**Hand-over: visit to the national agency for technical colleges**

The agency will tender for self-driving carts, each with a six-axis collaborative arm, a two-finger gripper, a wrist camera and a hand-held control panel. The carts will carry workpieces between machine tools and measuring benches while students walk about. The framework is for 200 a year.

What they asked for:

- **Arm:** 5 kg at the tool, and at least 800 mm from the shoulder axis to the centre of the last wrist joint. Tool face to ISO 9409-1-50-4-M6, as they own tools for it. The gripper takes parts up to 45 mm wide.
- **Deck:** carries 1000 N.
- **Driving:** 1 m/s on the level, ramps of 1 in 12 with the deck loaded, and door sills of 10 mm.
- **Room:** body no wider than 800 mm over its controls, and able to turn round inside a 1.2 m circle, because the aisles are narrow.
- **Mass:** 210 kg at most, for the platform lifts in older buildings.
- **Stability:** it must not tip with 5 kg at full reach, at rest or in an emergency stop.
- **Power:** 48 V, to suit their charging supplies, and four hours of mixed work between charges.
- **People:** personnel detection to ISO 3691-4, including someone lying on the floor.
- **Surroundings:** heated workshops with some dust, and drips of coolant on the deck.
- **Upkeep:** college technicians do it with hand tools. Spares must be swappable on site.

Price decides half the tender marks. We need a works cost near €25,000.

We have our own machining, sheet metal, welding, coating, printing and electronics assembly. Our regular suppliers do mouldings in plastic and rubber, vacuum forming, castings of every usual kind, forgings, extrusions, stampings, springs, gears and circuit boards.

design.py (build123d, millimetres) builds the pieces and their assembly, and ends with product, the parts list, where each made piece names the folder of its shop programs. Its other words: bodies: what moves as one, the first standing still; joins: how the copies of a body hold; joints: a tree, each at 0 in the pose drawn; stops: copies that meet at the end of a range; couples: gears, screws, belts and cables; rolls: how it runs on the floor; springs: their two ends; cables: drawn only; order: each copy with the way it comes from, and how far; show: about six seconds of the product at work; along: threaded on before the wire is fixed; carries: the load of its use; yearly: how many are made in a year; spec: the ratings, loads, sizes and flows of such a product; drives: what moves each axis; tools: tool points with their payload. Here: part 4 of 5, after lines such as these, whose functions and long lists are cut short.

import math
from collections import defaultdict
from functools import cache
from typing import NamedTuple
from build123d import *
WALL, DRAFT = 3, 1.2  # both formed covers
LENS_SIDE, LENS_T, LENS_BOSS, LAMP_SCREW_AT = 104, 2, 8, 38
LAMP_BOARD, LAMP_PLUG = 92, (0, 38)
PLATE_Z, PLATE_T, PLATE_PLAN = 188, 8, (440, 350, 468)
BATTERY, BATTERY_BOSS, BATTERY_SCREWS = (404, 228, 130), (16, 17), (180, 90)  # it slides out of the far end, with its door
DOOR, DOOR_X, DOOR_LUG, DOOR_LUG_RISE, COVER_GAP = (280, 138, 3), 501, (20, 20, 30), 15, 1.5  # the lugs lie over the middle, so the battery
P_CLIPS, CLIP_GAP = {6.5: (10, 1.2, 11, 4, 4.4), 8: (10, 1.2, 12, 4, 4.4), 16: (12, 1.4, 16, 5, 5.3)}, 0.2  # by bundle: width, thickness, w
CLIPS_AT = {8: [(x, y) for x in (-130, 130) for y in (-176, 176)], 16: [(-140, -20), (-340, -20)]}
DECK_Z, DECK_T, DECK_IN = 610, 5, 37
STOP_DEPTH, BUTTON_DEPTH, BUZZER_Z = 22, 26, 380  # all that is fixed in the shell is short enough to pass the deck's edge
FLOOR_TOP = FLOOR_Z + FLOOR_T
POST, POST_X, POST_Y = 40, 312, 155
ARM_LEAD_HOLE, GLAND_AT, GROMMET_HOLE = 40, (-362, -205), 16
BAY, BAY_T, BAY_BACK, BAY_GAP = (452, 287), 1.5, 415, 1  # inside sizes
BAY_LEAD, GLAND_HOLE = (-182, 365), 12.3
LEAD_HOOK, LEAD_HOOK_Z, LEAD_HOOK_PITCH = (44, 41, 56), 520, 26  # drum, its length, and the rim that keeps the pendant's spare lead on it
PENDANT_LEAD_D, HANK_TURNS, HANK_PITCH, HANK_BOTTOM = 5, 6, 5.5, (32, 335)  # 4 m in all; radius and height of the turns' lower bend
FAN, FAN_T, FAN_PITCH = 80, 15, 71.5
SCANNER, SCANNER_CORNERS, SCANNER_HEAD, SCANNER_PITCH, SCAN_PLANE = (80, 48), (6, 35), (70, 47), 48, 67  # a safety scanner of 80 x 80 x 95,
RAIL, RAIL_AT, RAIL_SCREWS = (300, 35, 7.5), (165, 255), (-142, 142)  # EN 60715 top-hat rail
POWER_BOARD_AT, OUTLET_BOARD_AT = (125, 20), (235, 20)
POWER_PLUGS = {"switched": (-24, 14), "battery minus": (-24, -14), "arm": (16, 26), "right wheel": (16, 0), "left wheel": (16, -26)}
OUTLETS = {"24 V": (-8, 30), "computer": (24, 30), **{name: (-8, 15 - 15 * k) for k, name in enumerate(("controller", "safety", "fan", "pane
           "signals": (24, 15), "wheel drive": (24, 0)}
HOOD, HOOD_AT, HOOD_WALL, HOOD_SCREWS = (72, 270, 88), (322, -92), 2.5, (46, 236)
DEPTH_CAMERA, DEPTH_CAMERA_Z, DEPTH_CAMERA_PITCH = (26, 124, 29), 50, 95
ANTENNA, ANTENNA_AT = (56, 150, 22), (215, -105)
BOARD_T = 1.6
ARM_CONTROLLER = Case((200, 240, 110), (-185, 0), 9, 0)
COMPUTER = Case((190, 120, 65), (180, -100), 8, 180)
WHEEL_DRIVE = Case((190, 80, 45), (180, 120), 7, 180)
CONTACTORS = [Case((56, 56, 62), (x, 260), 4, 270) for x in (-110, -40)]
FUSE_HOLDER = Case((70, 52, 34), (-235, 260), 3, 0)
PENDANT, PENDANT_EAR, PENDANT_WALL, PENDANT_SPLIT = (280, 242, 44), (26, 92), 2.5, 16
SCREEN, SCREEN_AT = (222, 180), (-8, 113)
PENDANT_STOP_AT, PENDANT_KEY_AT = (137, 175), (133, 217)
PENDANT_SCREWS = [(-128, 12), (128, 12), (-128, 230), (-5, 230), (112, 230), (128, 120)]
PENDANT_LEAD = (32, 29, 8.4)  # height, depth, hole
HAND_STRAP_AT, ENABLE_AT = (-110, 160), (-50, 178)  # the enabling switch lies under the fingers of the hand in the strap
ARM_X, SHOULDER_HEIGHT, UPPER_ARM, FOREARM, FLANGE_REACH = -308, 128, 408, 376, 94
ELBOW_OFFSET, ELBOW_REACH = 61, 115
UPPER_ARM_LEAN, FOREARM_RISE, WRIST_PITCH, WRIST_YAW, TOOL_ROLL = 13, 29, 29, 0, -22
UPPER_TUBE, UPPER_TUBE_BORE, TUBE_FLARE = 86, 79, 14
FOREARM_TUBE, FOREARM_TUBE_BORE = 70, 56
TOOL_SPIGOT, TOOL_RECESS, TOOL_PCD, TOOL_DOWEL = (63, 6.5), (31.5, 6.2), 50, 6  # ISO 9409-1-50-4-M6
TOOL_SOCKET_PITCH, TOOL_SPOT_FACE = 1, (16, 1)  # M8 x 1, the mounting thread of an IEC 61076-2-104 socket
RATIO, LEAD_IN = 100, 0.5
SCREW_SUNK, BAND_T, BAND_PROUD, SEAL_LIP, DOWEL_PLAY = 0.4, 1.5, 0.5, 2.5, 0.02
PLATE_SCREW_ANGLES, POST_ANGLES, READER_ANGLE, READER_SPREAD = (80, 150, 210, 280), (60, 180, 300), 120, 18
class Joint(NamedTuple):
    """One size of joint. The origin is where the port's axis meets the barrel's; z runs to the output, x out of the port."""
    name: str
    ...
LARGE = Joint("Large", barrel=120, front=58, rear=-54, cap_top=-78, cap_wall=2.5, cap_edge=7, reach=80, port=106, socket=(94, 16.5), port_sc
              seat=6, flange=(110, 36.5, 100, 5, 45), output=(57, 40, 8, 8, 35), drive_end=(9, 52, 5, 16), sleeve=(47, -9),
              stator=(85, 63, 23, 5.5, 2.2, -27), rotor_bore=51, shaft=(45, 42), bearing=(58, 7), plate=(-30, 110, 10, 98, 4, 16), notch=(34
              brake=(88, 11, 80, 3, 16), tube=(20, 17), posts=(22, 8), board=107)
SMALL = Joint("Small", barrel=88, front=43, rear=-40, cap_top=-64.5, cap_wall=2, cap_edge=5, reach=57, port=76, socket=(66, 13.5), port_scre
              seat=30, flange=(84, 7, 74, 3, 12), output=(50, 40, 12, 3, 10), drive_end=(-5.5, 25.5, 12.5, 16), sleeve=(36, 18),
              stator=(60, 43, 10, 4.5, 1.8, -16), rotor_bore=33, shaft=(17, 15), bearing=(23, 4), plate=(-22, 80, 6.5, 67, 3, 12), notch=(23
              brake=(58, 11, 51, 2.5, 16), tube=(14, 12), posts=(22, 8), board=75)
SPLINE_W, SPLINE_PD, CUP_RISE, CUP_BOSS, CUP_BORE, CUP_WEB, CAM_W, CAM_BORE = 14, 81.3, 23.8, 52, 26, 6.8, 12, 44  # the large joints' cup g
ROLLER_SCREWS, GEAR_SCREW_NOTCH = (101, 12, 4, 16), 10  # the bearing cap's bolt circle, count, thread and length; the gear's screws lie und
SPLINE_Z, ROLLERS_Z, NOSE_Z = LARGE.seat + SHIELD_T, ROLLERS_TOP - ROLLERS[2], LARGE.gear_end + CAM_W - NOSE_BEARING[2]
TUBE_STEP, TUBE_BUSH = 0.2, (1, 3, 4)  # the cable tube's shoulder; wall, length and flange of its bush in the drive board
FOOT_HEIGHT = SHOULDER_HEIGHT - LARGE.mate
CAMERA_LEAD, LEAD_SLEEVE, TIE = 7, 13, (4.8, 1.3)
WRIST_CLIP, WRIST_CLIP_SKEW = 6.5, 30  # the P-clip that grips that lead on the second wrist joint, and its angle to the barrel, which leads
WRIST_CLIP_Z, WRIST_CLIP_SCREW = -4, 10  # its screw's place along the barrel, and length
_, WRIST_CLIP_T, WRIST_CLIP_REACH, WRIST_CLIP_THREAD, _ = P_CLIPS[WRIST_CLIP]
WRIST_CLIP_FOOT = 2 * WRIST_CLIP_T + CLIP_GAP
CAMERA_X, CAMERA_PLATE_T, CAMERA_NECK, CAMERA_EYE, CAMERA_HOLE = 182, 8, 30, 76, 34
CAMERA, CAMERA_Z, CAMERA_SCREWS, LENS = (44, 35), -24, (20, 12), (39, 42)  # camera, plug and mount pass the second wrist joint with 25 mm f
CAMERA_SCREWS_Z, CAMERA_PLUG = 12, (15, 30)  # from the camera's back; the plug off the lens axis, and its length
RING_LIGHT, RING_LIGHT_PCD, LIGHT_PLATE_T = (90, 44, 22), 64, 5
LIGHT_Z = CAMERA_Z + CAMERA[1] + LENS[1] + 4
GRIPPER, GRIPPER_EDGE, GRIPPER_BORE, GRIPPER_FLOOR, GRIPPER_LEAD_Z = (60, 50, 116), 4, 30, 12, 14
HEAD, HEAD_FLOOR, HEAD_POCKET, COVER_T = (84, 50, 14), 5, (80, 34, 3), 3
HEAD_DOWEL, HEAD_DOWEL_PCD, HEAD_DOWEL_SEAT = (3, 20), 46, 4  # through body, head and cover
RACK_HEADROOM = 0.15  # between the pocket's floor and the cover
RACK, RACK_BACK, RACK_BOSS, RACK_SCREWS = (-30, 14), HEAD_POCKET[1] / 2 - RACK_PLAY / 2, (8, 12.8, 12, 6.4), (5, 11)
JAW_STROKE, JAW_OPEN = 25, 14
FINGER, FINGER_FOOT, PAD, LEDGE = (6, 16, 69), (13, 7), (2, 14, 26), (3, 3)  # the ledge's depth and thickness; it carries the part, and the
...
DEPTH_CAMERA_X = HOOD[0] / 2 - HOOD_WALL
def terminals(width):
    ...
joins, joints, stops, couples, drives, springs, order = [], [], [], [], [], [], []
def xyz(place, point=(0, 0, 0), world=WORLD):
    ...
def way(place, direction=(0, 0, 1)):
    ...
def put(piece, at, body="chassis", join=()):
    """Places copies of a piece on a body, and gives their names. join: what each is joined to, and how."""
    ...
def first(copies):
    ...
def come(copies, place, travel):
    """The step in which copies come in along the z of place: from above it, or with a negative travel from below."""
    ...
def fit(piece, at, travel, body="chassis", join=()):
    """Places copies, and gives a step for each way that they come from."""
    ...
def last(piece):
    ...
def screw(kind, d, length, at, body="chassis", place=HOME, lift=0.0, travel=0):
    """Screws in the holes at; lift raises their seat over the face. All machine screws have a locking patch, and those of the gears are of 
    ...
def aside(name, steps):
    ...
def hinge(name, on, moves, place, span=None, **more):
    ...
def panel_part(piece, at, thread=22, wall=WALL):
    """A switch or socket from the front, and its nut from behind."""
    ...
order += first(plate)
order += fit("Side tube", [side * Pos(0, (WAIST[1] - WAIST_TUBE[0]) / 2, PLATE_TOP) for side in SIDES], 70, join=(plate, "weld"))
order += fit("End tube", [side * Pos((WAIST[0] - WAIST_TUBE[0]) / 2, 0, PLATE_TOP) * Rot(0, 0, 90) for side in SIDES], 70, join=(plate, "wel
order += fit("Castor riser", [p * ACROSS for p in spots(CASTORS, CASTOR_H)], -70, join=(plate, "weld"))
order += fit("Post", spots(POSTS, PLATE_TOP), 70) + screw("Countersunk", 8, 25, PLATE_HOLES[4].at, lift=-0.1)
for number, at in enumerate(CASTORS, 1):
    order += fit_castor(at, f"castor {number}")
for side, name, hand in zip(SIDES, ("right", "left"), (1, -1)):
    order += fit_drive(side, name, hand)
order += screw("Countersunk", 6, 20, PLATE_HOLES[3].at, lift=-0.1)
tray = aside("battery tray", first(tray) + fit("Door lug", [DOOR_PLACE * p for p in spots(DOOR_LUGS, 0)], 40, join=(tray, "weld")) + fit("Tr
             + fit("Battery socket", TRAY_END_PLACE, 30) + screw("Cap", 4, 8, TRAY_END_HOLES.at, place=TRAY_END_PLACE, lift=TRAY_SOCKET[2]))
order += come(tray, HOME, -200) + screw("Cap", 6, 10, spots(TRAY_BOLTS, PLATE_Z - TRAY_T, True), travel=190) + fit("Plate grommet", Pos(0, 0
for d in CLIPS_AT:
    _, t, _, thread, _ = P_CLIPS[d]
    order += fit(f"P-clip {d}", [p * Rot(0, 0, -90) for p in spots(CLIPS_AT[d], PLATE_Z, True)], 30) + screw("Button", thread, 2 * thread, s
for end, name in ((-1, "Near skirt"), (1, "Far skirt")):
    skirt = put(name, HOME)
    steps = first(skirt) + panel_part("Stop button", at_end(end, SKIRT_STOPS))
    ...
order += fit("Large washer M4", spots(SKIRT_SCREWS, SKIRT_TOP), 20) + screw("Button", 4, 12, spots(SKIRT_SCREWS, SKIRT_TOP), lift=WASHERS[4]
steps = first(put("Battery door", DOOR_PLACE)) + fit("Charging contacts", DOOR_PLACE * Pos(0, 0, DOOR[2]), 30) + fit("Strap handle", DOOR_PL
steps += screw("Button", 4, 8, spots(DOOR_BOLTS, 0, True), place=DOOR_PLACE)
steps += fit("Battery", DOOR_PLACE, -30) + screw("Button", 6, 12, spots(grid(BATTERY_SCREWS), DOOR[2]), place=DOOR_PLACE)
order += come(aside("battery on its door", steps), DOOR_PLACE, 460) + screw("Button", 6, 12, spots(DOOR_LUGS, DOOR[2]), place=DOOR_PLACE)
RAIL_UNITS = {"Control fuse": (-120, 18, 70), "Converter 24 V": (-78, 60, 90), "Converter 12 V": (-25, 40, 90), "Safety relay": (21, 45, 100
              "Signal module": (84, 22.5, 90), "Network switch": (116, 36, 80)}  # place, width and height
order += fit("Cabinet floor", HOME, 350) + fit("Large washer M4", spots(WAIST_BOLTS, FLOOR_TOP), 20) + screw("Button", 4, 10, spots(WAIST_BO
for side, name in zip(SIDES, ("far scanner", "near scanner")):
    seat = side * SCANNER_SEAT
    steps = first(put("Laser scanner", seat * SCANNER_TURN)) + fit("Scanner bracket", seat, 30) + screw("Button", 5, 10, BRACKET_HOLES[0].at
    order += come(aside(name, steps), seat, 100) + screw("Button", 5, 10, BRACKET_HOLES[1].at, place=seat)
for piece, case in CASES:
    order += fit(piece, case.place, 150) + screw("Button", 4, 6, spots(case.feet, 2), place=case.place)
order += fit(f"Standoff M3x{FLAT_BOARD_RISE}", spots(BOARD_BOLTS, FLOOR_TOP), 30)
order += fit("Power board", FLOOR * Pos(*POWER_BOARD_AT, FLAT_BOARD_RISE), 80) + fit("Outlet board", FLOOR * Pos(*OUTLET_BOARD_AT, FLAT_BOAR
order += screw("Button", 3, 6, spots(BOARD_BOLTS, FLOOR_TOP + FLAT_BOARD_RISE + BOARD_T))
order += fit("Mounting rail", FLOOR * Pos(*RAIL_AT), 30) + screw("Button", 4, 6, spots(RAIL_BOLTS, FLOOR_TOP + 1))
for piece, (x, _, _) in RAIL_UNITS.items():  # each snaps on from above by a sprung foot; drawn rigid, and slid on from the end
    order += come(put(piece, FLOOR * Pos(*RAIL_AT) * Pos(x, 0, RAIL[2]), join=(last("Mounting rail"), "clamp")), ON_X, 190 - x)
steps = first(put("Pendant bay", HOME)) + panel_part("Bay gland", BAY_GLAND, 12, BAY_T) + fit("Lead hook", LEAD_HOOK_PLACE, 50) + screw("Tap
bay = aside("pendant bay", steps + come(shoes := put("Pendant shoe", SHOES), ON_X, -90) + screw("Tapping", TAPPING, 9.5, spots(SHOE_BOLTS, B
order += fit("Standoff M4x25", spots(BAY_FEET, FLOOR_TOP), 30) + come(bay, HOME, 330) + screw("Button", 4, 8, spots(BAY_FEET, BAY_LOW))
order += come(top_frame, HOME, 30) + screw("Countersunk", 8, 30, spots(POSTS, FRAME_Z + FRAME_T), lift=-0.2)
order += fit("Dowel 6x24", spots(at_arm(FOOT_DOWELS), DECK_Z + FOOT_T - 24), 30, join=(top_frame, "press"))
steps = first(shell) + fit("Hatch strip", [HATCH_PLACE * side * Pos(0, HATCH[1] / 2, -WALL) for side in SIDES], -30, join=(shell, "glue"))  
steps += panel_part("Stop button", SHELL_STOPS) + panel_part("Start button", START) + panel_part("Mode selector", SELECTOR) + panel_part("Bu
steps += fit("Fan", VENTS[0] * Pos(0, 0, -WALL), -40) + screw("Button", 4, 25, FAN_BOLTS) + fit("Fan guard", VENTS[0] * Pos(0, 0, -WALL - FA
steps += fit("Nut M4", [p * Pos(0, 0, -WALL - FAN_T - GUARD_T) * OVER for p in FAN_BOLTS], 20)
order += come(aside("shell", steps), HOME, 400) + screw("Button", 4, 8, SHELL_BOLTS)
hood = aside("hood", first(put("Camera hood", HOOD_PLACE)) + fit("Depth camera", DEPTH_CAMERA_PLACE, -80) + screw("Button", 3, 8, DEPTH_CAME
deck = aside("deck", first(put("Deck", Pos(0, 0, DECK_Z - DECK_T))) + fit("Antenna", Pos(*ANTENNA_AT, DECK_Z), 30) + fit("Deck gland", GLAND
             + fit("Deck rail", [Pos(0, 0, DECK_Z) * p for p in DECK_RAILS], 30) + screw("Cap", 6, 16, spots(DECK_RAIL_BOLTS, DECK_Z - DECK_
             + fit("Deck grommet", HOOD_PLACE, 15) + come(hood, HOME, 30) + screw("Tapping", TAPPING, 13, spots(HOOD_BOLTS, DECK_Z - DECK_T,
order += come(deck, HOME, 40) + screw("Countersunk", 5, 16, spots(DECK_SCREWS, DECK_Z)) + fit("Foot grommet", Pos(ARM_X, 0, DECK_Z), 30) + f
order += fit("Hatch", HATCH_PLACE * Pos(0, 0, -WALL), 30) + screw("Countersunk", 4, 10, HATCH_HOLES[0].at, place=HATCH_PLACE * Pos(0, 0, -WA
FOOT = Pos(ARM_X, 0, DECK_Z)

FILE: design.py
FOOT_PORT = FOOT * Pos(0, 0, FOOT_HEIGHT)
ELBOW_BEND = 90 - FOREARM_RISE - UPPER_ARM_LEAN


def plugged(j, port, turn=0):
    """The frame of a joint whose output hub stands in a port."""
    return port * OVER * Pos(0, 0, -j.mate) * Rot(0, 0, turn)


def carried(j, joint, turn):
    """The frame of a joint whose port stands on the output hub of another."""
    return joint * Pos(0, 0, j.mate) * Rot(0, 0, turn) * OVER * port_face(j).inverse()


J1 = plugged(LARGE, FOOT_PORT, 90)
J2 = plugged(LARGE, J1 * port_face(LARGE), 180 + UPPER_ARM_LEAN)
J3 = J2 * Pos(UPPER_ARM, 0, 0) * Rot(0, 0, 180)
ELBOW = J3 * Pos(0, 0, LARGE.mate + ELBOW_OFFSET) * Rot(0, 0, 180 + ELBOW_BEND)
J4 = ELBOW * Pos(FOREARM, 0, 0) * Rot(0, 180, 0)
J5 = carried(SMALL, J4, 270 - FOREARM_RISE - WRIST_PITCH)
J6 = carried(SMALL, J5, WRIST_YAW - 90)
TOOL = J6 * Pos(0, 0, FLANGE_REACH) * Rot(0, 0, 180 + TOOL_ROLL)
ELBOW_IN, ELBOW_OUT = (ELBOW * face for _, face in ELBOW_PORTS)


class Axis6(NamedTuple):
    """One axis of the arm: its size and frame, the port that its hub stands in, and the links of its housing and of its output."""
    name: str
    size: Joint
    place: Location
    port: Location
    link: str
    output: str
    span: tuple = (-360, 360)


AXES = [Axis6("base", LARGE, J1, FOOT_PORT, "shoulder", "chassis"), Axis6("shoulder", LARGE, J2, J1 * port_face(LARGE), "upper arm", "shoulder"),
        Axis6("elbow", LARGE, J3, ELBOW_IN, "upper arm", "forearm", (-165 - ELBOW_BEND, 165 - ELBOW_BEND)), Axis6("wrist 1", SMALL, J4, J5 * port_face(SMALL), "forearm", "wrist 1"),
        Axis6("wrist 2", SMALL, J5, J6 * port_face(SMALL), "wrist 1", "wrist 2"), Axis6("wrist 3", SMALL, J6, TOOL * TOOL_PORT, "wrist 2", "tool")]
# Rated and peak torque at the joints, N m. The large motor, less its seal, gives 2.3 x 100 x 0.7 = 161 all day, and its gear is rated 178 and bears 433 in starts and stops; the drive board limits it to 250.
# Stretched out level with 5 kg on top of the tool, the shoulder holds some 140. Its brake slips at 220, so a hard pull at the wrist frees someone when the power is off.
TORQUE = {LARGE: (150, 250), SMALL: (24, 54)}


def build_joint(axis):
    """One joint module, from its housing to its drive board."""
    name, j, here, port, link, output, span = axis
    rotor, out, n = name + " rotor", plugged(j, port), j.name
    at = lambda z, place=here: place * Pos(0, 0, z)
    posts, race = circle(j.plate[3], POST_ANGLES), j.plate[0] - j.bearing[1]
    case, cam, spline = put(n + " gear case", here, link), put(n + " gear input", here, rotor), put(n + " gear output", out, output)
    shaft, housing_, hub = put(n + " rotor shaft", here, rotor), put(n + " housing", here, link), put(n + " output hub", at(j.face, out), output)
    magnets, stator = put(n + " rotor", at(rotor_z(j)[0]), rotor, (shaft, "glue")), put(n + " stator", at(j.stator[5]), link, (housing_, "glue"))
    outer_ring = put(n + " bearing outer ring", at(race), link)  # bonded in its plate, once the wave spring has loaded it
    bearing, spring = put(n + " bearing inner ring", at(race), rotor, (shaft, "press")) + outer_ring, put(n + " wave spring", at(race - 1), link)
    plate_ = fit(n + " bearing plate", at(j.plate[0]), -50, link, (outer_ring, "glue")) + screw("Cap", *j.plate[4:], housing_holes(j)[1].at, link, here, j.plate[2], 60)
    gear_screws = screw("Cap", *j.flange[3:], housing_holes(j)[0].at, link, here, j.flange[1])
    steps = first(housing_) + come(stator, here, 100)
    if j == LARGE:  # stacked from the front, and packed with strain wave grease
        nose = put("Nose bearing outer ring", at(NOSE_Z), rotor, (shaft, "press")) + put("Nose bearing inner ring", at(NOSE_Z), output)
        clamp, retainer, shield = put("Cup clamp", out, output), put("Bearing cap", here, link), put("Grease shield", here, link)
        flange = put("Output flange", out, output, (clamp, "press"))
        rollers = put("Output bearing inner ring", at(ROLLERS_Z), output, (flange, "glue")) + put("Output bearing outer ring", at(ROLLERS_Z), link, (retainer, "glue"))
        shield = aside(name + " shield", first(shield) + fit("Shaft seal", at(SEAL_Z), -10, link, (shield, "press")))
        wheel = aside(rotor, first(shaft) + come(magnets, here, -65) + come(bearing, here, -40) + come(nose, here, 20))
        cup = aside(name + " cup", first(clamp) + come(spline, here, 50) + come(flange, out, 15) + come(rollers, here, 15))
        steps += plate_ + come(spring, here, 110) + come(wheel, here, 120) + come(shield, here, 65)
        steps += come(cam, here, 60) + screw("Cap", 3, j.drive_end[3], shaft_holes(j)[0].at, rotor, here, CAM_W, 65) + come(case, here, 60) + fit("Bearing sleeve", here, 45, link)
        steps += gear_screws + come(cup, here, 60) + come(retainer, here, 20) + screw("Cap", *ROLLER_SCREWS[2:], BEARING_CAP_HOLES.at, link, here)
    else:
        wheel = aside(rotor, first(shaft) + come(magnets, here, 30))
        gear = aside(name + " gear", first(case + cam + spline) + come(wheel, here, -20) + screw("Cap", 3, j.drive_end[3], UNIT_THREADS[1].at, rotor, here, j.drive_end[2], 60) + come(bearing, here, -40))
        steps += come(gear, here, 110) + gear_screws + come(spring, here, -50) + plate_
    steps += come(put(n + " brake", at(j.brake_z), link) + put(n + " brake disc", at(j.brake_z), rotor, (shaft, "glue")), here, -45)
    steps += screw("Cap", *j.brake[3:], spots(circle(j.brake[2], POST_ANGLES), j.brake_z - j.brake[1], True), link, here, travel=45)
    steps += fit(n + " motor encoder ring", at(j.ring_z), -25, rotor, (shaft, "glue")) + come(hub, here, 20)
    tube, holes = put(n + " cable tube", out, output, (hub, "glue")), hub_holes(j)[0]
    steps += screw("Cap", *j.output[3:], holes.at, output, at(j.face, out), -holes.pocket[1] if holes.pocket else 0) + come(tube, here, 150)
    steps += fit(n + " encoder reader", at(j.brake_z - j.brake[1]), -30, link) + screw("Cap", 2, 8, reader_threads(j).at, link, at(j.brake_z), READER_HEIGHT)
    steps += fit(n + " output encoder ring", at(j.tube_z), -25, output, (tube, "glue")) + fit(f"Standoff M3x{j.posts[0]}", [here * p for p in spots(posts, j.brake_z, True)], 45, link)
    board = put(n + " drive board", at(j.board_z) * OVER, link)
    steps += come(aside(name + " board", first(board) + fit(n + " tube bush", at(j.board_z), 10, link, (board, "glue"))), here, -25)
    steps += fit(f"Standoff M3x{j.posts[1]}", [here * p for p in spots(posts, j.board_z - BOARD_T, True)], 25, link)
    steps += fit(n + " cap gasket", at(j.rear) * OVER, 35, link, (housing_, "glue")) + fit(n + " lip seal", at(j.front), 35, link, (housing_, "glue"))
    inner, outer = (output, link) if name in ("base", "shoulder") else (link, output)
    hinge(name, inner, outer, here * OVER if name == "base" else here, span)
    hinge(rotor, link, rotor, here)
    couples.append({"follows": rotor, "drive": name, "ratio": RATIO if name == "shoulder" else -RATIO, "between": cam + spline, "unit": True})
    drives.append({"joint": name, "by": stator + magnets, "rated": TORQUE[j][0], "peak": TORQUE[j][1], "speed": 180, "brake": True})
    return aside(name + " joint", steps)


def close_cap(axis):
    """Once the bus has been threaded from joint to joint and plugged in."""
    j = axis.size
    return fit(j.name + " cap", axis.place * Pos(0, 0, j.rim_z) * OVER, 30, axis.link) + screw("Button", 3, 6, spots(circle(j.plate[3], POST_ANGLES), j.well_z - 2, True), axis.link, axis.place)


def close_port(j, port, body, cover):
    """The dowel and the radial screws of a port, and the elastic band that is stretched over them."""
    screws, dowel = port_holes(j, port)
    steps = fit("Dowel {}x{}".format(*j.dowel), dowel.at[0] * Pos(0, 0, -j.dowel[1] - 0.3), 20, body) + screw("Countersunk", *j.port_screws[1:], screws.at, body, lift=-SCREW_SUNK)
    return steps + [{"put": put(cover, port, body), "in_place": "opened"}]  # a closed ring, pulled wide by hand


base, shoulder, elbow, wrist_1, wrist_2, wrist_3 = [build_joint(axis) for axis in AXES]
UPPER_PORTS = [joint * port_face(LARGE) for joint in (J2, J3)]
steps = first(shoulder) + fit("Upper arm tube", UPPER_PORTS[0] * Pos(0, 0, UPPER_SPAN / 2), 40, "upper arm") + close_port(LARGE, UPPER_PORTS[0], "upper arm", "Cuff")
steps += come(elbow, UPPER_PORTS[0], 40) + close_port(LARGE, UPPER_PORTS[1], "upper arm", "Cuff")
steps += fit("Elbow", ELBOW, 40, "forearm") + close_port(LARGE, ELBOW_IN, "forearm", "Large band")
steps += fit("Forearm tube", ELBOW_OUT * Pos(0, 0, FOREARM_SPAN / 2), 40, "forearm") + close_port(SMALL, ELBOW_OUT, "forearm", "Small band")
steps += come(wrist_1, ELBOW_OUT, 40) + close_port(SMALL, J4 * port_face(SMALL), "forearm", "Small band")
steps += come(wrist_2, J4, 40) + close_port(SMALL, AXES[3].port, "wrist 1", "Small band")
steps += come(wrist_3, J5, 40) + close_port(SMALL, AXES[4].port, "wrist 2", "Small band")
steps += fit("Tool flange", TOOL, 40, "tool") + close_port(SMALL, AXES[5].port, "tool", "Tool band") + fit("Tool socket", TOOL * TOOL_SOCKET * Pos(0, 0, -TOOL_SPOT_FACE[1]), 30, "tool")
steps += come(base, J2, 40) + close_port(LARGE, AXES[1].port, "shoulder", "Large band")
arm = aside("arm", steps)
order += fit("Foot", FOOT, 30) + screw("Cap", 8, 30, FOOT_HOLES[0].at, place=FOOT, travel=90) + come(arm, HOME, 40) + close_port(LARGE, FOOT_PORT, "chassis", "Foot band")
order += [step for axis in AXES for step in close_cap(axis)]

# ---------------------------------------------------------------- camera and gripper
MOUNT_PLACE, CAMERA_PLACE, LIGHT_PLACE = TOOL * Pos(MOUNT_X, 0, LIGHT_Z), TOOL * Pos(CAMERA_X, 0, CAMERA_Z), TOOL * Pos(CAMERA_X, 0, LIGHT_Z)
GRIPPER_PLACE, HEAD_PLACE = TOOL * Pos(0, 0, CAMERA_PLATE_T), TOOL * Pos(0, 0, HEAD_Z)
steps = first(put("Camera plate", TOOL, "tool")) + come(put("Camera mount", MOUNT_PLACE, "tool"), TOOL * ON_X, 20) + screw("Countersunk", 4, 20, MOUNT_HOLES[2].at, "tool", MOUNT_PLACE, -0.1)
steps += fit("Light plate", LIGHT_PLACE, 20, "tool") + screw("Countersunk", 4, 12, LIGHT_PLATE_HOLES[0].at, "tool", LIGHT_PLACE, -0.1)

steps += fit("Ring light", LIGHT_PLACE * Pos(0, 0, LIGHT_PLATE_T), 20, "tool") + screw("Cap", 3, 10, spots(LIGHT_BOLTS, 0, True), "tool", LIGHT_PLACE)
steps += come(put("Wrist camera", CAMERA_PLACE, "tool"), TOOL * ON_X, 60) + screw("Cap", 3, 12, CAMERA_BOLTS, "tool", MOUNT_PLACE)
camera = aside("camera", steps)
order += fit("Centring ring", TOOL * Pos(0, 0, 0.1 - TOOL_RECESS[1]), 20, "tool") + fit("Dowel 6x18", TOOL * Pos(*TOOL_DOWEL_AT[0], 0.1 - TOOL_RECESS[1]), 20, "tool") + come(camera, TOOL, 30)
order += fit("Gripper body", GRIPPER_PLACE, 40, "tool") + screw("Cap", 6, 30, spots(TOOL_BOLTS, GRIPPER_FLOOR), "tool", GRIPPER_PLACE, travel=140) + fit("Lead gland", GRIPPER_PLACE * GRIPPER_LEAD, 30, "tool")
per_degree = math.radians(PITCH_R)
pinion_place = HEAD_PLACE * Rot(0, 0, 90 - JAW_OPEN / per_degree)
motor, shaft = put("Gripper motor", HEAD_PLACE, "tool"), put("Gripper motor shaft", pinion_place, "pinion")
head = put("Gripper head", HEAD_PLACE, "tool")
steps = first(head) + fit("Dowel {}x{}".format(*HEAD_DOWEL), [HEAD_PLACE * p for p in spots(HEAD_DOWELS, -HEAD_DOWEL_SEAT)], 25, "tool", (head, "press"))
steps += come(motor + shaft, TOOL, -30) + screw("Countersunk", 3, 10, HEAD_HOLES[2].at, "tool", HEAD_PLACE, -0.2)
steps += fit("Pinion", pinion_place * Pos(0, 0, HEAD_FLOOR + 0.5), 20, "pinion", (shaft, "glue"))
JAWS = {name: HEAD_PLACE * side * Pos(JAW_OPEN, 0, HEAD_FLOOR + RACK_HEADROOM / 2) for name, side in zip(("upper jaw", "lower jaw"), SIDES)}
for name, place in JAWS.items():
    steps += fit("Rack", place, 20, name)
    joints.append({"name": name, "type": "slide", "on": "tool", "moves": name, "at": xyz(place, (0, RACK_BOSS[1], RACK_H / 2)), "axis": way(place, (1, 0, 0)), "range": [-JAW_OPEN, JAW_STROKE - JAW_OPEN]})
    couples.append({"follows": name, "drive": "grip", "ratio": -per_degree, "between": last("Rack") + last("Pinion")})
steps += fit("Gripper cover", HEAD_PLACE * Pos(0, 0, HEAD[2]), 20, "tool") + screw("Button", 3, 8, HEAD_HOLES[1].at, "tool", HEAD_PLACE, COVER_T)
for name, place in JAWS.items():
    root = place * Pos(0, 0, RACK_H + BOSS_H)
    finger = put("Finger", root, name)
    pad = fit("Finger pad", root * frame((LEDGE[0], 0, FINGER[2] - LEDGE[1] - PAD[2] / 2 - 1), (0, 1, 0), (1, 0, 0)), -10, name, (finger, "glue"))
    steps += come(aside(name, first(finger) + pad), TOOL, 20) + screw("Cap", 3, 12, FINGER_HOLES[0].at, name, root, travel=80)
order += come(aside("gripper head", steps), TOOL, 100) + screw("Cap", 4, 25, HEAD_HOLES[0].at, "tool", HEAD_PLACE, COVER_T)
hinge("grip", "tool", "pinion", HEAD_PLACE, ((JAW_OPEN - JAW_STROKE) / per_degree, JAW_OPEN / per_degree))
drives.append({"joint": "grip", "by": motor + shaft, "rated": 1.5, "peak": 3, "speed": 360, "brake": True})  # some 70 N at each finger, kept by the brake when the power drops

along_forearm = lambda x, turn: ELBOW * Pos(x, 0, 0) * Rot(0, 90, 0) * Rot(0, 0, turn)
FOREARM_TIES = [along_forearm(290, -75), along_forearm(150, -30)]
UPPER_TIE = J2 * Pos(190, 0, 0) * Rot(0, 90, 0) * Rot(0, 0, 135)
for piece, at, body, tube in (("Forearm tie", FOREARM_TIES, "forearm", "Forearm tube"), ("Upper arm tie", UPPER_TIE, "upper arm", "Upper arm tube")):
    order.append({"put": put(piece, at, body, (last(tube), "tie")), "in_place": "tied"})
order += fit(f"P-clip {WRIST_CLIP}", J5 * WRIST_CLIP_SEAT, 30, "wrist 1") + screw("Button", WRIST_CLIP_THREAD, WRIST_CLIP_SCREW, clip_holes(SMALL)[0].at, "wrist 1", J5, WRIST_CLIP_FOOT)

# ---------------------------------------------------------------- pendant
front, back = put("Pendant front", PENDANT_PLACE), put("Pendant back", PENDANT_PLACE, join=(shoes, "rests"))
back = aside("pendant back", first(back) + fit("Lead gland", PENDANT_PLACE * PENDANT_GLAND, 30) + fit("Panel nut M8", PENDANT_PLACE * PENDANT_GLAND * Pos(0, 0, -PENDANT_WALL) * OVER, 20)
             + fit("Pendant hook", PENDANT_PLACE * HOOK, -20) + screw("Tapping", TAPPING, 9.5, spots(HOOK_BOLTS, PENDANT_WALL), place=PENDANT_PLACE * HOOK)
             + fit("Strap handle", PENDANT_PLACE * HAND_STRAP, 20) + screw("Button", 4, 8, spots(STRAP_BOLTS, -PENDANT_WALL, True), place=PENDANT_PLACE * HAND_STRAP)
             + panel_part("Enabling switch", PENDANT_PLACE * ENABLE, 16, PENDANT_WALL))
steps = first(front) + fit("Touch panel", PENDANT_PLACE * Pos(*SCREEN_AT, -PENDANT_WALL), -40, join=(front, "glue"))  # elastic bond of acrylic foam tape all round, 0.5 thick; drawn touching
steps += panel_part("Pendant stop button", PENDANT_PLACE * Pos(*PENDANT_STOP_AT), 16, PENDANT_WALL) + panel_part("Pendant power button", PENDANT_PLACE * Pos(*PENDANT_KEY_AT), 16, PENDANT_WALL)
steps += come(back, PENDANT_PLACE, -50) + screw("Tapping", TAPPING, 9.5, spots(PENDANT_SCREWS, -PENDANT_BOSS, True), place=PENDANT_PLACE, travel=45)
order += [{"put": aside("pendant", steps), "path": [way(PENDANT_PLACE, (0, 14, 0)), way(HOME, (-90, 0, 0))]}]


# ---------------------------------------------------------------- cables
cables, taken = [], defaultdict(int)
LOOM_Z, LOOM_STEP, LOOM_LEVELS = 385, 4, 11
CORE_PITCH, PLUG_PITCH, WIRE_RISE = 2.8, 5, 2.7  # of the bus wires side by side, and in their plugs; their height off the board


def via(*points, on="chassis", place=HOME):
    return [(on, Vector(xyz(place, p))) for p in points]


def cable(d, colour, stations):
    cables.append({"d": d, "finish": colour + " rubber", "through": [[body, [round(v, 3) for v in at], [round(v, 3) for v in heading]] for body, at, heading in stations]})


def lead(d, colour, *runs):
    """A cable that runs smoothly through the points."""
    points = [point for run in runs for point in run]
    legs = [(b - a).normalized() for (_, a), (_, b) in zip(points, points[1:])]
    cable(d, colour, [(*point, (a + b).normalized()) for point, a, b in zip(points, legs[:1] + legs, legs + legs[-1:])])


def laid(d, colour, *runs):
    """A cable that runs straight from point to point, and round each corner in a bend."""
    points = [point for run in runs for point in run]
    legs = [b - a for (_, a), (_, b) in zip(points, points[1:])]
    room = [leg.length * (0.9 if k in (0, len(legs) - 1) else 0.45) for k, leg in enumerate(legs)]
    stations = [(*points[0], legs[0].normalized())]
    for k, (body, at) in enumerate(points[1:-1]):
        a, b = legs[k].normalized(), legs[k + 1].normalized()
        cut = min(max(4 * d, 12), *room[k:k + 2])
        stations += [(body, at - a * cut, a), (body, at + b * cut, b)]
    cable(d, colour, stations + [(*points[-1], legs[-1].normalized())])


def across(d, colour, start, end, *corners, on="chassis"):
    """A cable that rises from each end to a level of its own in the cabinet. Both ends are given from their terminals outward; the last point of all lies on the body named."""
    level = LOOM_Z + LOOM_STEP * (len(cables) % LOOM_LEVELS)
    points = [*start, *[(x, y, level) for x, y, *_ in (start[-1], *corners, end[-1])], *end[::-1]]
    points = [b for a, b, c in zip([None] + points, points, points[1:] + [None]) if not (a and c and Vector(a[:2]) == Vector(b[:2]) == Vector(c[:2]))]
    laid(d, colour, via(*points[:-1]), via(points[-1], on=on))


def plug(j, name, y=0.0):
    """Inside a drive board's socket, and where the wire leaves its plug; y is beside the middle."""
    x0, y0, facing, reach = board_plugs(j)[name]
    z = j.board_z + WIRE_RISE if name in ("brake", "encoder") else j.board_z - BOARD_T - WIRE_RISE
    return [(x0 + x, y - y0 - side, z) for out in (3, reach) for x, side in circle(2 * out, [facing])]


def over_the_notch(j, end, y, low, inset):
    """From the room beside the motor, through the notches of plate and board, to a plug."""
    r, (x1, y1, z) = j.board / 2 - inset, end[1]
    return [(r, y, low), (r, y, j.board_z + 2), (r - 2, (2 * y + y1) / 3, z - 1), ((r + x1) / 2 + 1, (y + 6 * y1) / 7, z - 1), *end[::-1]]


def bus_plug(j, name, core):
    """core is -1 for minus, 0 for plus and 1 for the data pair, which has a plug of its own."""
    return plug(j, name + " data") if core > 0 else plug(j, name, PLUG_PITCH * (core + 0.5))


def down_the_shaft(axis, core, name="shaft"):
    """From the output hub through the cable tube to the board."""
    j, y = axis.size, CORE_PITCH * core
    end, x, top = bus_plug(j, name, core) if name == "shaft" else plug(j, name), 1.5, j.mate + j.socket[1]
    over = [(x + 3, y + 3, end[1][2] - 0.5)] if core > 0 else [(x - 5.5, y, end[1][2] - 0.5)] * (j == LARGE)  # clear of the tube's mouth
    hub = via((0, y, top + 1), (0, y, top - 8), on=axis.output, place=axis.place)
    return hub + via((x, y, j.ring_z + 10), (x, y, j.board_z + 3), *over, *end[::-1], on=axis.link, place=axis.place)


def in_by_the_port(axis, core):
    j, y = axis.size, -CORE_PITCH * core
    mouth, lane = (j.reach - j.socket[1] - 3, y, min(-2, j.sleeve[1] - 5)), j.sleeve[0] + (4 if j == LARGE else 2.2)
    return via(mouth, (lane, y, j.plate[0] - 1), *over_the_notch(j, bus_plug(j, "port", core), y, j.brake_z - 4, 2), on=axis.link, place=axis.place)


def socket(case, k, out=24):
    """The mouth of a cabinet unit's lead socket, and a point in front of it."""
    length, width, height = case.size
    return [tuple((case.place * Pos(length / 2 + x, (k - (case.sockets - 1) / 2) * width / (case.sockets + 1), height / 2)).position) for x in (-3, out)]


def terminal(piece):
    """The next free terminal of a rail unit."""
    at, width, height = RAIL_UNITS[piece]
    x, y = terminals(width)[taken[piece]]
    taken[piece] += 1
    return [(RAIL_AT[0] + at + x, RAIL_AT[1] + y, FLOOR_TOP + RAIL[2] + height - 24)]


def on_board(name, aside=0):
    at, (x, y) = (POWER_BOARD_AT, POWER_PLUGS[name]) if name in POWER_PLUGS else (OUTLET_BOARD_AT, OUTLETS[name])
    return [(at[0] + x + aside, at[1] + y, FLOOR_TOP + 20)]


def behind(place, depth, out=20):
    """The back of a panel fitting, and a point behind it."""
    return [tuple((place * Pos(0, 0, -z)).position) for z in (depth, depth + out)]


def clip_z(d):
    return PLATE_Z - P_CLIPS[d][1] - d / 2


def from_corner(a, b, y, z, slot):
    """Through the clip of one corner of the chassis, and on to the window."""
    (x0, y0), z = CLIPS_AT[8][-1], clip_z(8) + z
    return [(a * (x0 + 70), b * y0 + y, z), (a * 46, b * y0 + y, z), (a * 40, b * 110 + y, z - 8), (*slot, z - 8)]


def hank():
    """The pendant's spare lead, from the outermost turn on its hook to the innermost, and on toward the gland."""
    (wide, low), tight, y = HANK_BOTTOM, (LEAD_HOOK[0] + HANK_PITCH) / 2, BAY_LEAD[0]
    top, bottom = [(a, LEAD_HOOK_Z + b) for a, b in [(tight, -20), *circle(2 * tight, range(0, 181, 45)), (-tight, -20)]], [(a, low + b) for a, b in [(-wide, 20), *circle(2 * wide, range(180, 361, 45)), (wide, 20)]]
    turns = (top + bottom) * HANK_TURNS + top
    coil = [(-BAY_BACK - HANK_PITCH * (0.5 + (len(turns) - 1 - k) / len(top + bottom)), y - a, z) for k, (a, z) in enumerate(turns)]
    return via(*coil) + via((10, -60, 22), (0, -22, 34), (0, -6, 28), place=BAY_GLAND)


def sleeved(d, colour, runs, guarded):
    """A lead, and the spiral sleeve over those of its runs that rub."""
    lead(d, colour, *runs)
    stations = cables[-1]["through"]
    for run in guarded:
        start = sum(len(before) for before in runs[:runs.index(run)])
        cable(LEAD_SLEEVE, "#4a4d4e", stations[start:start + len(run)])


def tied(place, tube, body):
    """Along a tube, under its tie."""
    return via(*[((tube + CAMERA_LEAD) / 2 + rise, 0, z) for rise, z in ((3, 28), (0.3, 8), (0.3, -8), (3, -28))], on=body, place=place)


# the arm's bus: minus, plus and the data pair, from board to board
for core, d, colour in ((-1, 2.5, "black"), (0, 2.5, "red"), (1, 2, "green")):
    y = CORE_PITCH * core
    start = [(a, b + y, c) for a, b, c in socket(ARM_CONTROLLER, 4, 16)]
    lead(d, colour, via(*start, (-58, y, 380), (-120, y, 450), (ARM_X + 30, 0, 510 - y), (ARM_X - y, 0, 580)), down_the_shaft(AXES[0], core))
    lead(d, colour, in_by_the_port(AXES[0], core)[::-1], down_the_shaft(AXES[1], core))
    lead(d, colour, in_by_the_port(AXES[1], core)[::-1], via((130, -y, -6), (UPPER_ARM / 2, 0, y), (UPPER_ARM - 130, y, -6), on="upper arm", place=J2), in_by_the_port(AXES[2], core))
    lead(d, colour, down_the_shaft(AXES[2], core)[::-1], via((10, y, -18), (50, y, 0), (130, y, 0), (FOREARM - 90, -y, 0), on="forearm", place=ELBOW), in_by_the_port(AXES[3], core))
    for axis, beyond in zip(AXES[3:], AXES[4:]):
        lead(d, colour, down_the_shaft(axis, core)[::-1], in_by_the_port(beyond, core))
lead(3, "black", down_the_shaft(AXES[5], 0, "tool")[::-1], via((0, 0, -12), (0, 0, 14), on="tool", place=TOOL * TOOL_SOCKET),
     via((-60, 30, -12), (-68, 12, 12), on="tool", place=TOOL), via((0, 0, 16), (0, 0, -14), on="tool", place=GRIPPER_PLACE * GRIPPER_LEAD), via((0, 0, -GRIP_MOTOR_LENGTH), on="tool", place=HEAD_PLACE))
for axis in AXES:
    j, inside = axis.size, {"on": axis.link, "place": axis.place}
    winding, edge, under = j.stator[0] / 2 - j.stator[4] - 2, j.brake[0] / 2, j.board_z + WIRE_RISE
    lead(4.5 if j == LARGE else 3, "yellow", via((winding, -3, j.stator[5] - j.stator[3]), (winding + 2, -3, j.plate[0] - 3), *over_the_notch(j, plug(j, "motor"), -3, j.brake_z, 6), **inside))
    lead(1.2, "blue", via((edge, 3, j.brake_z - 6), (edge + 2, 3, j.brake_z - 12), (edge - 3, 0, under + 1), *plug(j, "brake")[::-1], **inside))
    lead(1.2, "grey", via(*[(*circle(edge * 1.5, [a])[0], z) for a, z in ((READER_ANGLE, j.brake_z - j.brake[1] - READER_HEIGHT), (READER_ANGLE - 25, under))], *plug(j, "encoder")[::-1], **inside))

# the camera's lead, a torsion-rated robot cable in a polyurethane jacket, runs outside, and the ring light hangs on it
wrist_loop = (via((165, -62, 1590), (80, -108, 1593), (24, -157, 1590), (-28, -207, 1586), (-82, -253, 1580),  # plug to clip, for a whole turn each way of wrists 2 and 3 together
                  (-138, -289, 1558), (-164, -303, 1498), (-125, -283, 1447), (-70, -232, 1433), (-20, -172, 1432), (28, -121, 1428), on="wrist 2")
              + via((68, -98, 1406), (79, -94, 1380), on="wrist 1"))
wrist_clip = via(*[(0, y, WRIST_CLIP_T + WRIST_CLIP / 2) for y in (28, 8, -8, -28)], on="wrist 1", place=J5 * WRIST_CLIP_SEAT)
wrist_slack = (via((28, -147, 1294), (5, -164, 1305), (0, -165, 1334), (15, -149, 1354), (36, -127, 1359), (56, -104, 1359), on="wrist 1")  # clip to forearm tie, for a whole turn each way of wrist 1
               + via((84, -82, 1363), (110, -71, 1369), (133, -57, 1374), (147, -32, 1375), (138, -6, 1372), (112, 3, 1368), (86, -7, 1359), (64, -23, 1345), on="forearm"))
elbow_bight = via((-176, -54, 1203), on="forearm") + via((-250, -34, 1198), (-294, -28, 1125), (-222, -58, 1036), (-167, -62, 1021), on="upper arm")
elbow_slack = via((-153, -69, 998), (-162, -80, 973), (-214, -101, 954), on="upper arm")  # behind the upper arm, drawn up as the elbow folds
base_loop = (via((-228, -36, 806), (-218, 44, 716), on="shoulder")
             + via((-170, 110, 640), (-112, 175, 618), (-118, 242, 618), (-182, 254, 618), (-238, 190, 620), (-292, 122, 640))  # slack behind the foot for a whole turn of the base each way
             + via((-352, 72, 648), (-392, 20, 630), (-400, -40, 618), (-388, -110, 622), (-372, -160, 645), (-363, -193, 654)))
sleeved(CAMERA_LEAD, "#6c7072", [
    via(*[(CAMERA_X + CAMERA_PLUG[0], 0, CAMERA_Z - CAMERA_PLUG[1] - z) for z in (0, 20)], on="tool", place=TOOL), wrist_loop, wrist_clip, wrist_slack, tied(FOREARM_TIES[0], FOREARM_TUBE, "forearm"),
    via((FOREARM_TUBE / 2 + CAMERA_LEAD, 0, 0), on="forearm", place=along_forearm(220, -52)), tied(FOREARM_TIES[1], FOREARM_TUBE, "forearm"), elbow_bight, elbow_slack,
    tied(UPPER_TIE, UPPER_TUBE, "upper arm"), base_loop,
    via((*GLAND_AT, 636), (*GLAND_AT, 620), (*GLAND_AT, 580), (-355, -205, 550), (-260, -205, 480), (200, 180, 450), (272, 225, 390), *terminal("Network switch"))], (elbow_bight, base_loop))
lead(4, "black", via((CAMERA_X - 8, -CAMERA[0] / 2, CAMERA_Z + 10), (CAMERA_X - 14, -38, CAMERA_Z + 10), (122, -44, -10), (98, -40, 24), (114, -32, 60),
                     (CAMERA_X - 39, -22, LIGHT_Z + LIGHT_PLATE_T + 10), on="tool", place=TOOL))
lead(PENDANT_LEAD_D, "black", via((SCREEN_AT[0] + 75, 75, -20), (100, 40, -PENDANT_LEAD[1]), place=PENDANT_PLACE), via((0, 0, -18), (0, 0, -9), (0, 0, 12), (0, 0, 22), place=PENDANT_PLACE * PENDANT_GLAND),
     via((-480, -150, 318), (-500, -178, 297), (-498, -214, 298), (-482, -238, 330), (-473, -229, 385), (-464, -209, 440)), hank(), via(*[(0, 0, z) for z in (14, 0, -12)], place=BAY_GLAND),
     via((-372, -190, 378), (-335, -200, 415), (-270, -190, 445), (-150, -110, 445), (-70, -96, 400), (-50, -96, 345), *socket(ARM_CONTROLLER, 0, 16)[::-1]))

for at, depth in ((PENDANT_STOP_AT, 36), (PENDANT_KEY_AT, 28)):
    lead(2.5, "yellow", via((at[0] - 6, at[1], 2 - depth), (100, at[1] - 15, -30), (SCREEN_AT[0] + 75, 150, -20), place=PENDANT_PLACE))
lead(2.5, "yellow", via((ENABLE_AT[0] + 5, ENABLE_AT[1], -24), (ENABLE_AT[0] + 30, ENABLE_AT[1], -22), (ENABLE_AT[0] + 45, SCREEN_AT[1] + 50, -20), place=PENDANT_PLACE))

# 48 V to the drives
battery = [behind(TRAY_END_PLACE * Pos(y, 0), SOCKET_BACK, 28) for y in (10, -10)]
across(7, "red", battery[0], socket(FUSE_HOLDER, 0))

lead(7, "red", via(*socket(FUSE_HOLDER, 1), (-158, 215, 285), (-128, 186, 290), *socket(CONTACTORS[0], 2)[::-1]))
lead(7, "red", via(*socket(CONTACTORS[0], 3), (-64, 182, 291), *socket(CONTACTORS[1], 2)[::-1]))
across(7, "red", socket(CONTACTORS[1], 3), on_board("switched"), (-50, 80))
for k in (2, 3):
    across(3, "red", socket(CONTACTORS[1], k, 12), terminal("Precharge relay"))
across(7, "black", battery[1], on_board("battery minus"))
across(4, "violet", behind(TRAY_END_PLACE, SOCKET_BACK, 28), socket(COMPUTER, 6))
lead(6, "black", via((0, 0, DOOR[2]), (0, 0, -BATTERY_BOSS[1]), place=DOOR_PLACE))
across(7, "black", on_board("arm"), socket(ARM_CONTROLLER, 5))
for k, (s, name) in enumerate(((-1, "right"), (1, "left"))):
    across(6, "black", on_board(name + " wheel"), socket(WHEEL_DRIVE, k))
    across(6, "orange", socket(WHEEL_DRIVE, 3 + k), [(0, 64 * s, 121), (0, 64 * s, 145), (10, 44 * s, 175)], on=name + " swing")
across(4, "violet", socket(COMPUTER, 1), socket(WHEEL_DRIVE, 2))

# the leads of the end panel, in one bundle
END_PANEL = [  # each lead's size and colour, its fitting and its depth, and where it goes
    (4, "red", MAIN_SWITCH * Pos(0, 4, 0), 50, terminal("Control fuse")), (4, "red", MAIN_SWITCH * Pos(0, -4, 0), 50, terminal("Converter 24 V")),
    (2, "black", DISPLAY_PLACE * Pos(20, 0, 0), 26, on_board("battery minus", 3)), (3, "grey", RESET, 28, terminal("Safety relay")),
    (3, "grey", SOCKETS[0], 24, on_board("panel")), (3, "grey", SOCKETS[1], 24, terminal("Network switch")), (2.5, "violet", DISPLAY_PLACE, 26, socket(COMPUTER, 7)),
    (3, "yellow", RELEASE * Pos(0, 3, 0), 24, terminal("Safety relay")), (3, "grey", RELEASE * Pos(0, -3, 0), 24, socket(WHEEL_DRIVE, 6))]
for (d, colour, place, depth, end), (y, z) in zip(END_PANEL, circle(11, len(END_PANEL) - 1) + [(0, 0)]):
    x0, y0 = CLIPS_AT[16][-1]
    across(d, colour, behind(place, depth) + [(x0 - 40, y0 + y, clip_z(16) + z), (-28 - z, y0 + y, clip_z(16) + z)], end, *[(45, 110)] * (end[-1][1] > POST_Y))
laid(2, "red", via(*behind(DISPLAY_PLACE * Pos(-20, 0, 0), 26), *behind(MAIN_SWITCH * Pos(4, -4, 0), 50)[::-1]))
laid(2.5, "grey", via(*behind(RELEASE * Pos(4, 0, 0), 24), *behind(SOCKETS[1] * Pos(-4, 0, 0), 24)[::-1]))

# 48 V to the converters, 24 V and 12 V
across(4, "red", socket(FUSE_HOLDER, 2), terminal("Control fuse"))
across(4, "black", on_board("battery minus", -3), terminal("Converter 24 V"))
for colour in ("red", "black"):
    across(3, colour, terminal("Converter 24 V"), terminal("Converter 12 V"))
across(4, "grey", terminal("Converter 24 V"), on_board("24 V"))
across(3, "grey", terminal("Converter 12 V"), terminal("Network switch"))
for name, end in (("computer", socket(COMPUTER, 0)), ("controller", socket(ARM_CONTROLLER, 6)), ("safety", terminal("Safety relay")),
                  ("signals", terminal("Signal module")), ("wheel drive", socket(WHEEL_DRIVE, 5, 14))):
    across(4, "grey", on_board(name), end)
for s, colour in ((-1, "red"), (1, "black")):
    (x, y, z), (end,) = (VENTS[0] * Pos(s, -FAN / 2, -WALL - FAN_T / 2)).position, on_board("fan", s)
    laid(1.8, colour, via((x, y, z), (x, y, 345 + s), (*end[:2], 345 + s), end))
    for lamp in LAMPS:
        a, b = (math.copysign(1, v) for v in tuple(lamp.position)[:2])
        start = behind(lamp * Pos(LAMP_PLUG[0] + s, LAMP_PLUG[1], 0), WALL + LENS_T + LENS_BOSS + BOARD_T + 5, 14)
        across(1.8, colour, start + [(225 * a, 345 * b + s, 160)] + from_corner(a, b, s, 2, (38 * a + s, 48 * b)), terminal("Signal module"))

# signals
across(5, "blue", socket(COMPUTER, 2), terminal("Network switch"))
across(5, "blue", socket(ARM_CONTROLLER, 2), terminal("Network switch"))
across(4, "blue", terminal("Signal module"), terminal("Network switch"))
across(3, "grey", behind(BUZZER, BUTTON_DEPTH, 30), terminal("Signal module"), (260, 60))
across(4, "black", [(HOOD_AT[0] + x, HOOD_AT[1], DECK_Z + DEPTH_CAMERA_Z) for x in (DEPTH_CAMERA_X - DEPTH_CAMERA[0], 0)], socket(COMPUTER, 3))
across(3, "black", [(*ANTENNA_AT, DECK_Z - 12)], terminal("Network switch"))
for k, (side, corner) in enumerate(zip(SIDES, both([(270, -215)]))):
    data, outputs = (behind(side * SCANNER_SEAT * SCANNER_TURN * Pos(0, y, -8) * ON_X, SCANNER[0] / 2, 26) for y in (10, 22))
    across(4, "blue", data, socket(COMPUTER, 4 + k), corner)
    across(4, "yellow", outputs, terminal("Safety relay"))
for place, k in ((START, 1), (SELECTOR, 8)):
    across(3, "grey", behind(place, BUTTON_DEPTH, 39) + [(-350, -235, 350 + 90 * (place == START))], socket(ARM_CONTROLLER, k), (-260, -215))

# the stop circuit
for s, stop in zip((-1, 1), SKIRT_STOPS):
    across(4, "yellow", behind(stop, STOP_DEPTH, 41) + [(386 * s, 160 * s, 165), (260 * s, 160 * s, 172)] + from_corner(s, s, 0, -1.2, (26 * s, 44 * s)), terminal("Safety relay"))
for stop in SHELL_STOPS:
    across(4, "yellow", behind(stop, STOP_DEPTH, 45), terminal("Safety relay"))
for case, k in ((ARM_CONTROLLER, 3), (ARM_CONTROLLER, 7), (WHEEL_DRIVE, 5)):
    across(4, "yellow", socket(case, k), terminal("Safety relay"), *[(45, 110)] * (case == ARM_CONTROLLER))
for case in CONTACTORS:
    for k in (0, 1):
        across(3, "yellow", socket(case, k), terminal("Safety relay"))
across(3, "yellow", terminal("Precharge relay"), terminal("Safety relay"))


# ================================================================ the pieces
def made(name, material, finish, folder=None):
    return {name: {"folder": (folder or name).lower().replace(" ", "_"), "material": material, "finish": finish}}


def bought(name, what, material, finish, grams, threads=()):
    return {name: {"bought": what, "material": material, "finish": finish, "grams": grams, **({"threads": list(threads)} if threads else {})}}


def tapped(holes):
    return [{"male": False, "d": holes.d, "pitch": PITCH[holes.d], "from": xyz(p, world=HOME), "to": xyz(p, (0, 0, -holes.depth), HOME)} for p in holes.at]


def thread(d, z0, z1, male=True, fine=0):
    return [{"male": male, "d": d, "pitch": fine or {16: 1, 22: 1.5}.get(d) or PITCH[d], "from": [0, 0, z0], "to": [0, 0, z1]}]


ALLOY, HARD_ALLOY, CASTING, STEEL = "aluminium 6061-T6", "aluminium 7075-T6", "aluminium A356", "mild steel S235"
WHITE, BLACK, BARE, ANODISED = "#eceeee paint", "#17191a paint", "aluminium", "black anodised aluminium"


def joint_pieces(j, gear, motor, bearing, brake, grams, threads=((), ())):
    n, rings = j.name, f"dual magnetic ring encoder {j.shaft[0]} mm, 19 bit, 3.3 V, with a turn counter that is kept without power"
    bush = f"flanged plain bush {j.tube[0]} x {j.tube[0] + 2 * TUBE_BUSH[0]} x {TUBE_BUSH[1]}, flange {j.tube[0] + 2 * TUBE_BUSH[2]}, plastic"
    return (made(n + " housing", CASTING, WHITE) | made(n + " output hub", HARD_ALLOY, BARE) | made(n + " cable tube", ALLOY, BARE) | made(n + " rotor shaft", "steel C45", "steel")
            | made(n + " bearing plate", ALLOY, BARE) | made(n + " drive board", "FR4", "green") | made(n + " cap", "PC-ABS", "#1c1d20 plastic") | made(n + " lip seal", "rubber NBR", "#3a3d3f rubber")
            | made(n + " band", "silicone", "#e4e6e6 rubber") | made(n + " cap gasket", "foam", "black rubber")
            | bought(n + " gear case", gear, "alloy steel", "grey steel", grams[0]) | bought(n + " gear output", gear, "bearing steel", "bright steel", grams[1], threads[0])
            | bought(n + " gear input", gear, "alloy steel", "bright steel", grams[2], threads[1])
            | bought(n + " stator", motor, "electrical steel", "copper", grams[3]) | bought(n + " rotor", motor, "steel", "nickel", grams[4])
            | bought(n + " bearing inner ring", bearing, "bearing steel", "bright steel", grams[5]) | bought(n + " bearing outer ring", bearing, "bearing steel", "bright steel", grams[5])
            | bought(n + " wave spring", f"wave spring washer for a {j.bearing[0]} mm bearing, free height 2.5", "spring steel", "blackened steel", round(j.bearing[0] ** 2 / 1700, 1))
            | bought(n + " brake", brake, "steel", "zinc steel", grams[6], tapped(reader_threads(j))) | bought(n + " brake disc", brake, "steel", "dark grey", grams[7])
            | bought(n + " motor encoder ring", rings + ", motor ring", "ferrite", "dark grey", 6) | bought(n + " output encoder ring", rings + ", output ring", "ferrite", "dark grey", 6)
            | bought(n + " encoder reader", rings + ", read head", "FR4", "green", 5) | bought(n + " tube bush", bush, "acetal", "dark grey", round(j.tube[0] / 30, 1)))


pieces = joint_pieces(LARGE, "strain wave reducer, high-torque cup component set 32, 100 to 1, 178 N m, wave generator bored 44", "frameless torque motor 85 x 23, 48 V, 2.4 N m at 16.5 A, 3000 rpm",
                      "thin section ball bearing 6809, 45 x 58 x 7, sealed", "spring-applied disc brake 88 x 11, 48 V 6 W, 2.2 N m", (445, 178, 267, 520, 190, 20, 240, 50))
pieces |= joint_pieces(SMALL, "strain wave reducer, hollow unit 17 with output spigot 54 x 3, 100 to 1, 24 N m, bore 19", "frameless torque motor 60 x 10, 48 V, 0.5 N m, 3000 rpm",
                       "thin section ball bearing 6703, 17 x 23 x 4", "spring-applied disc brake 58 x 11, 48 V 6 W, 0.6 N m", (480, 170, 60, 130, 50, 2, 110, 15), [tapped(holes) for holes in UNIT_THREADS])
for ring, grams in (("inner", 127), ("outer", 173)):
    pieces |= bought(f"Output bearing {ring} ring", "crossed roller bearing 60 x 90 x 13, split outer ring, 24.3 kN, sealed", "bearing steel", "bright steel", grams)
    pieces |= bought(f"Nose bearing {ring} ring", "thin section ball bearing 6805, 25 x 37 x 7, sealed", "bearing steel", "bright steel", 11)
for entry in [
    ("Bearing cap", HARD_ALLOY, BARE), ("Bearing sleeve", ALLOY, BARE), ("Output flange", HARD_ALLOY, BARE), ("Cup clamp", "steel C45", "blackened steel"), ("Grease shield", ALLOY, BARE),
    ("Foot", ALLOY, BLACK), ("Foot band", "silicone", "black rubber", "Large band"), ("Upper arm tube", ALLOY, WHITE), ("Cuff", "rubber EPDM", "#1c2022 rubber"), ("Elbow", CASTING, WHITE),
    ("Forearm tube", ALLOY, WHITE), ("Tool flange", ALLOY, ANODISED), ("Tool band", "silicone", "black rubber", "Small band"),
    ("Centring ring", ALLOY, BARE), ("Camera plate", ALLOY, ANODISED), ("Camera mount", ALLOY, ANODISED), ("Light plate", ALLOY, ANODISED),
    ("Gripper body", ALLOY, "#9da1a6 anodised aluminium"), ("Gripper head", ALLOY, ANODISED), ("Gripper cover", ALLOY, ANODISED), ("Pinion", "steel C45", "steel"), ("Rack", "brass C360", "brass"),
    ("Finger", ALLOY, BARE), ("Finger pad", "rubber NBR", "grey rubber"),
    ("Chassis plate", STEEL, BLACK), ("Side tube", STEEL, BLACK), ("End tube", STEEL, BLACK), ("Castor riser", STEEL, BLACK), ("Battery tray", STEEL, BLACK), ("Door lug", STEEL, BLACK), ("Tray end", STEEL, BLACK), ("Battery door", STEEL, BLACK),
    ("Swing arm", ALLOY, BARE), ("Clevis", ALLOY, BARE), ("Spring guide", "free-cutting steel 11SMnPb30", "zinc steel"), ("Wheel spring", "spring steel", "blackened steel"), ("Wheel hub", ALLOY, BARE),
    ("Near skirt", "ABS", "#1a1f1e plastic"), ("Far skirt", "ABS", "#1a1f1e plastic"), ("Lamp lens", "PC", "#6dffa0 plastic"), ("Lamp board", "FR4", "green"),
    ("Cabinet floor", STEEL, BLACK), ("Scanner bracket", STEEL, BLACK), ("Post", "aluminium 6063-T6", BARE), ("Top frame", ALLOY, BARE), ("Power board", "FR4", "green"), ("Outlet board", "FR4", "green"),
    ("Shell", "ABS", "#eceeee plastic"), ("Hatch", "aluminium 5052-H32", WHITE), ("Hatch strip", ALLOY, BARE), ("Pendant hook", "PA12", "black plastic"), ("Lead hook", "PA12", "black plastic"),
    ("Deck", "aluminium 5052-H32", "#242527 paint"), ("Deck rail", ALLOY, ANODISED), ("Camera hood", "PA12", "#141515 plastic"), ("Pendant bay", "steel DC01", BLACK), ("Pendant shoe", "PA12", "black plastic"),
    ("Pendant front", "ABS", "#c4c6c2 plastic"), ("Pendant back", "ABS", "#c4c6c2 plastic")]:
    pieces |= made(*entry)

WHEEL_MOTOR = "servo gear motor 48 V 400 W with 1.3 N m brake and encoder, planetary 20 to 1, shaft 20"
GRIP_MOTOR = "planetary gear motor 28 mm, 48 V, 60 rpm, 1.5 N m, with brake, encoder and driver"
CASTOR = "castor for 150 kg, swivelling, polyurethane wheel 100 x 32, offset 25, holes 80 x 60"
M22, M16 = thread(22, -14, -0.5), thread(16, -14, -0.5)
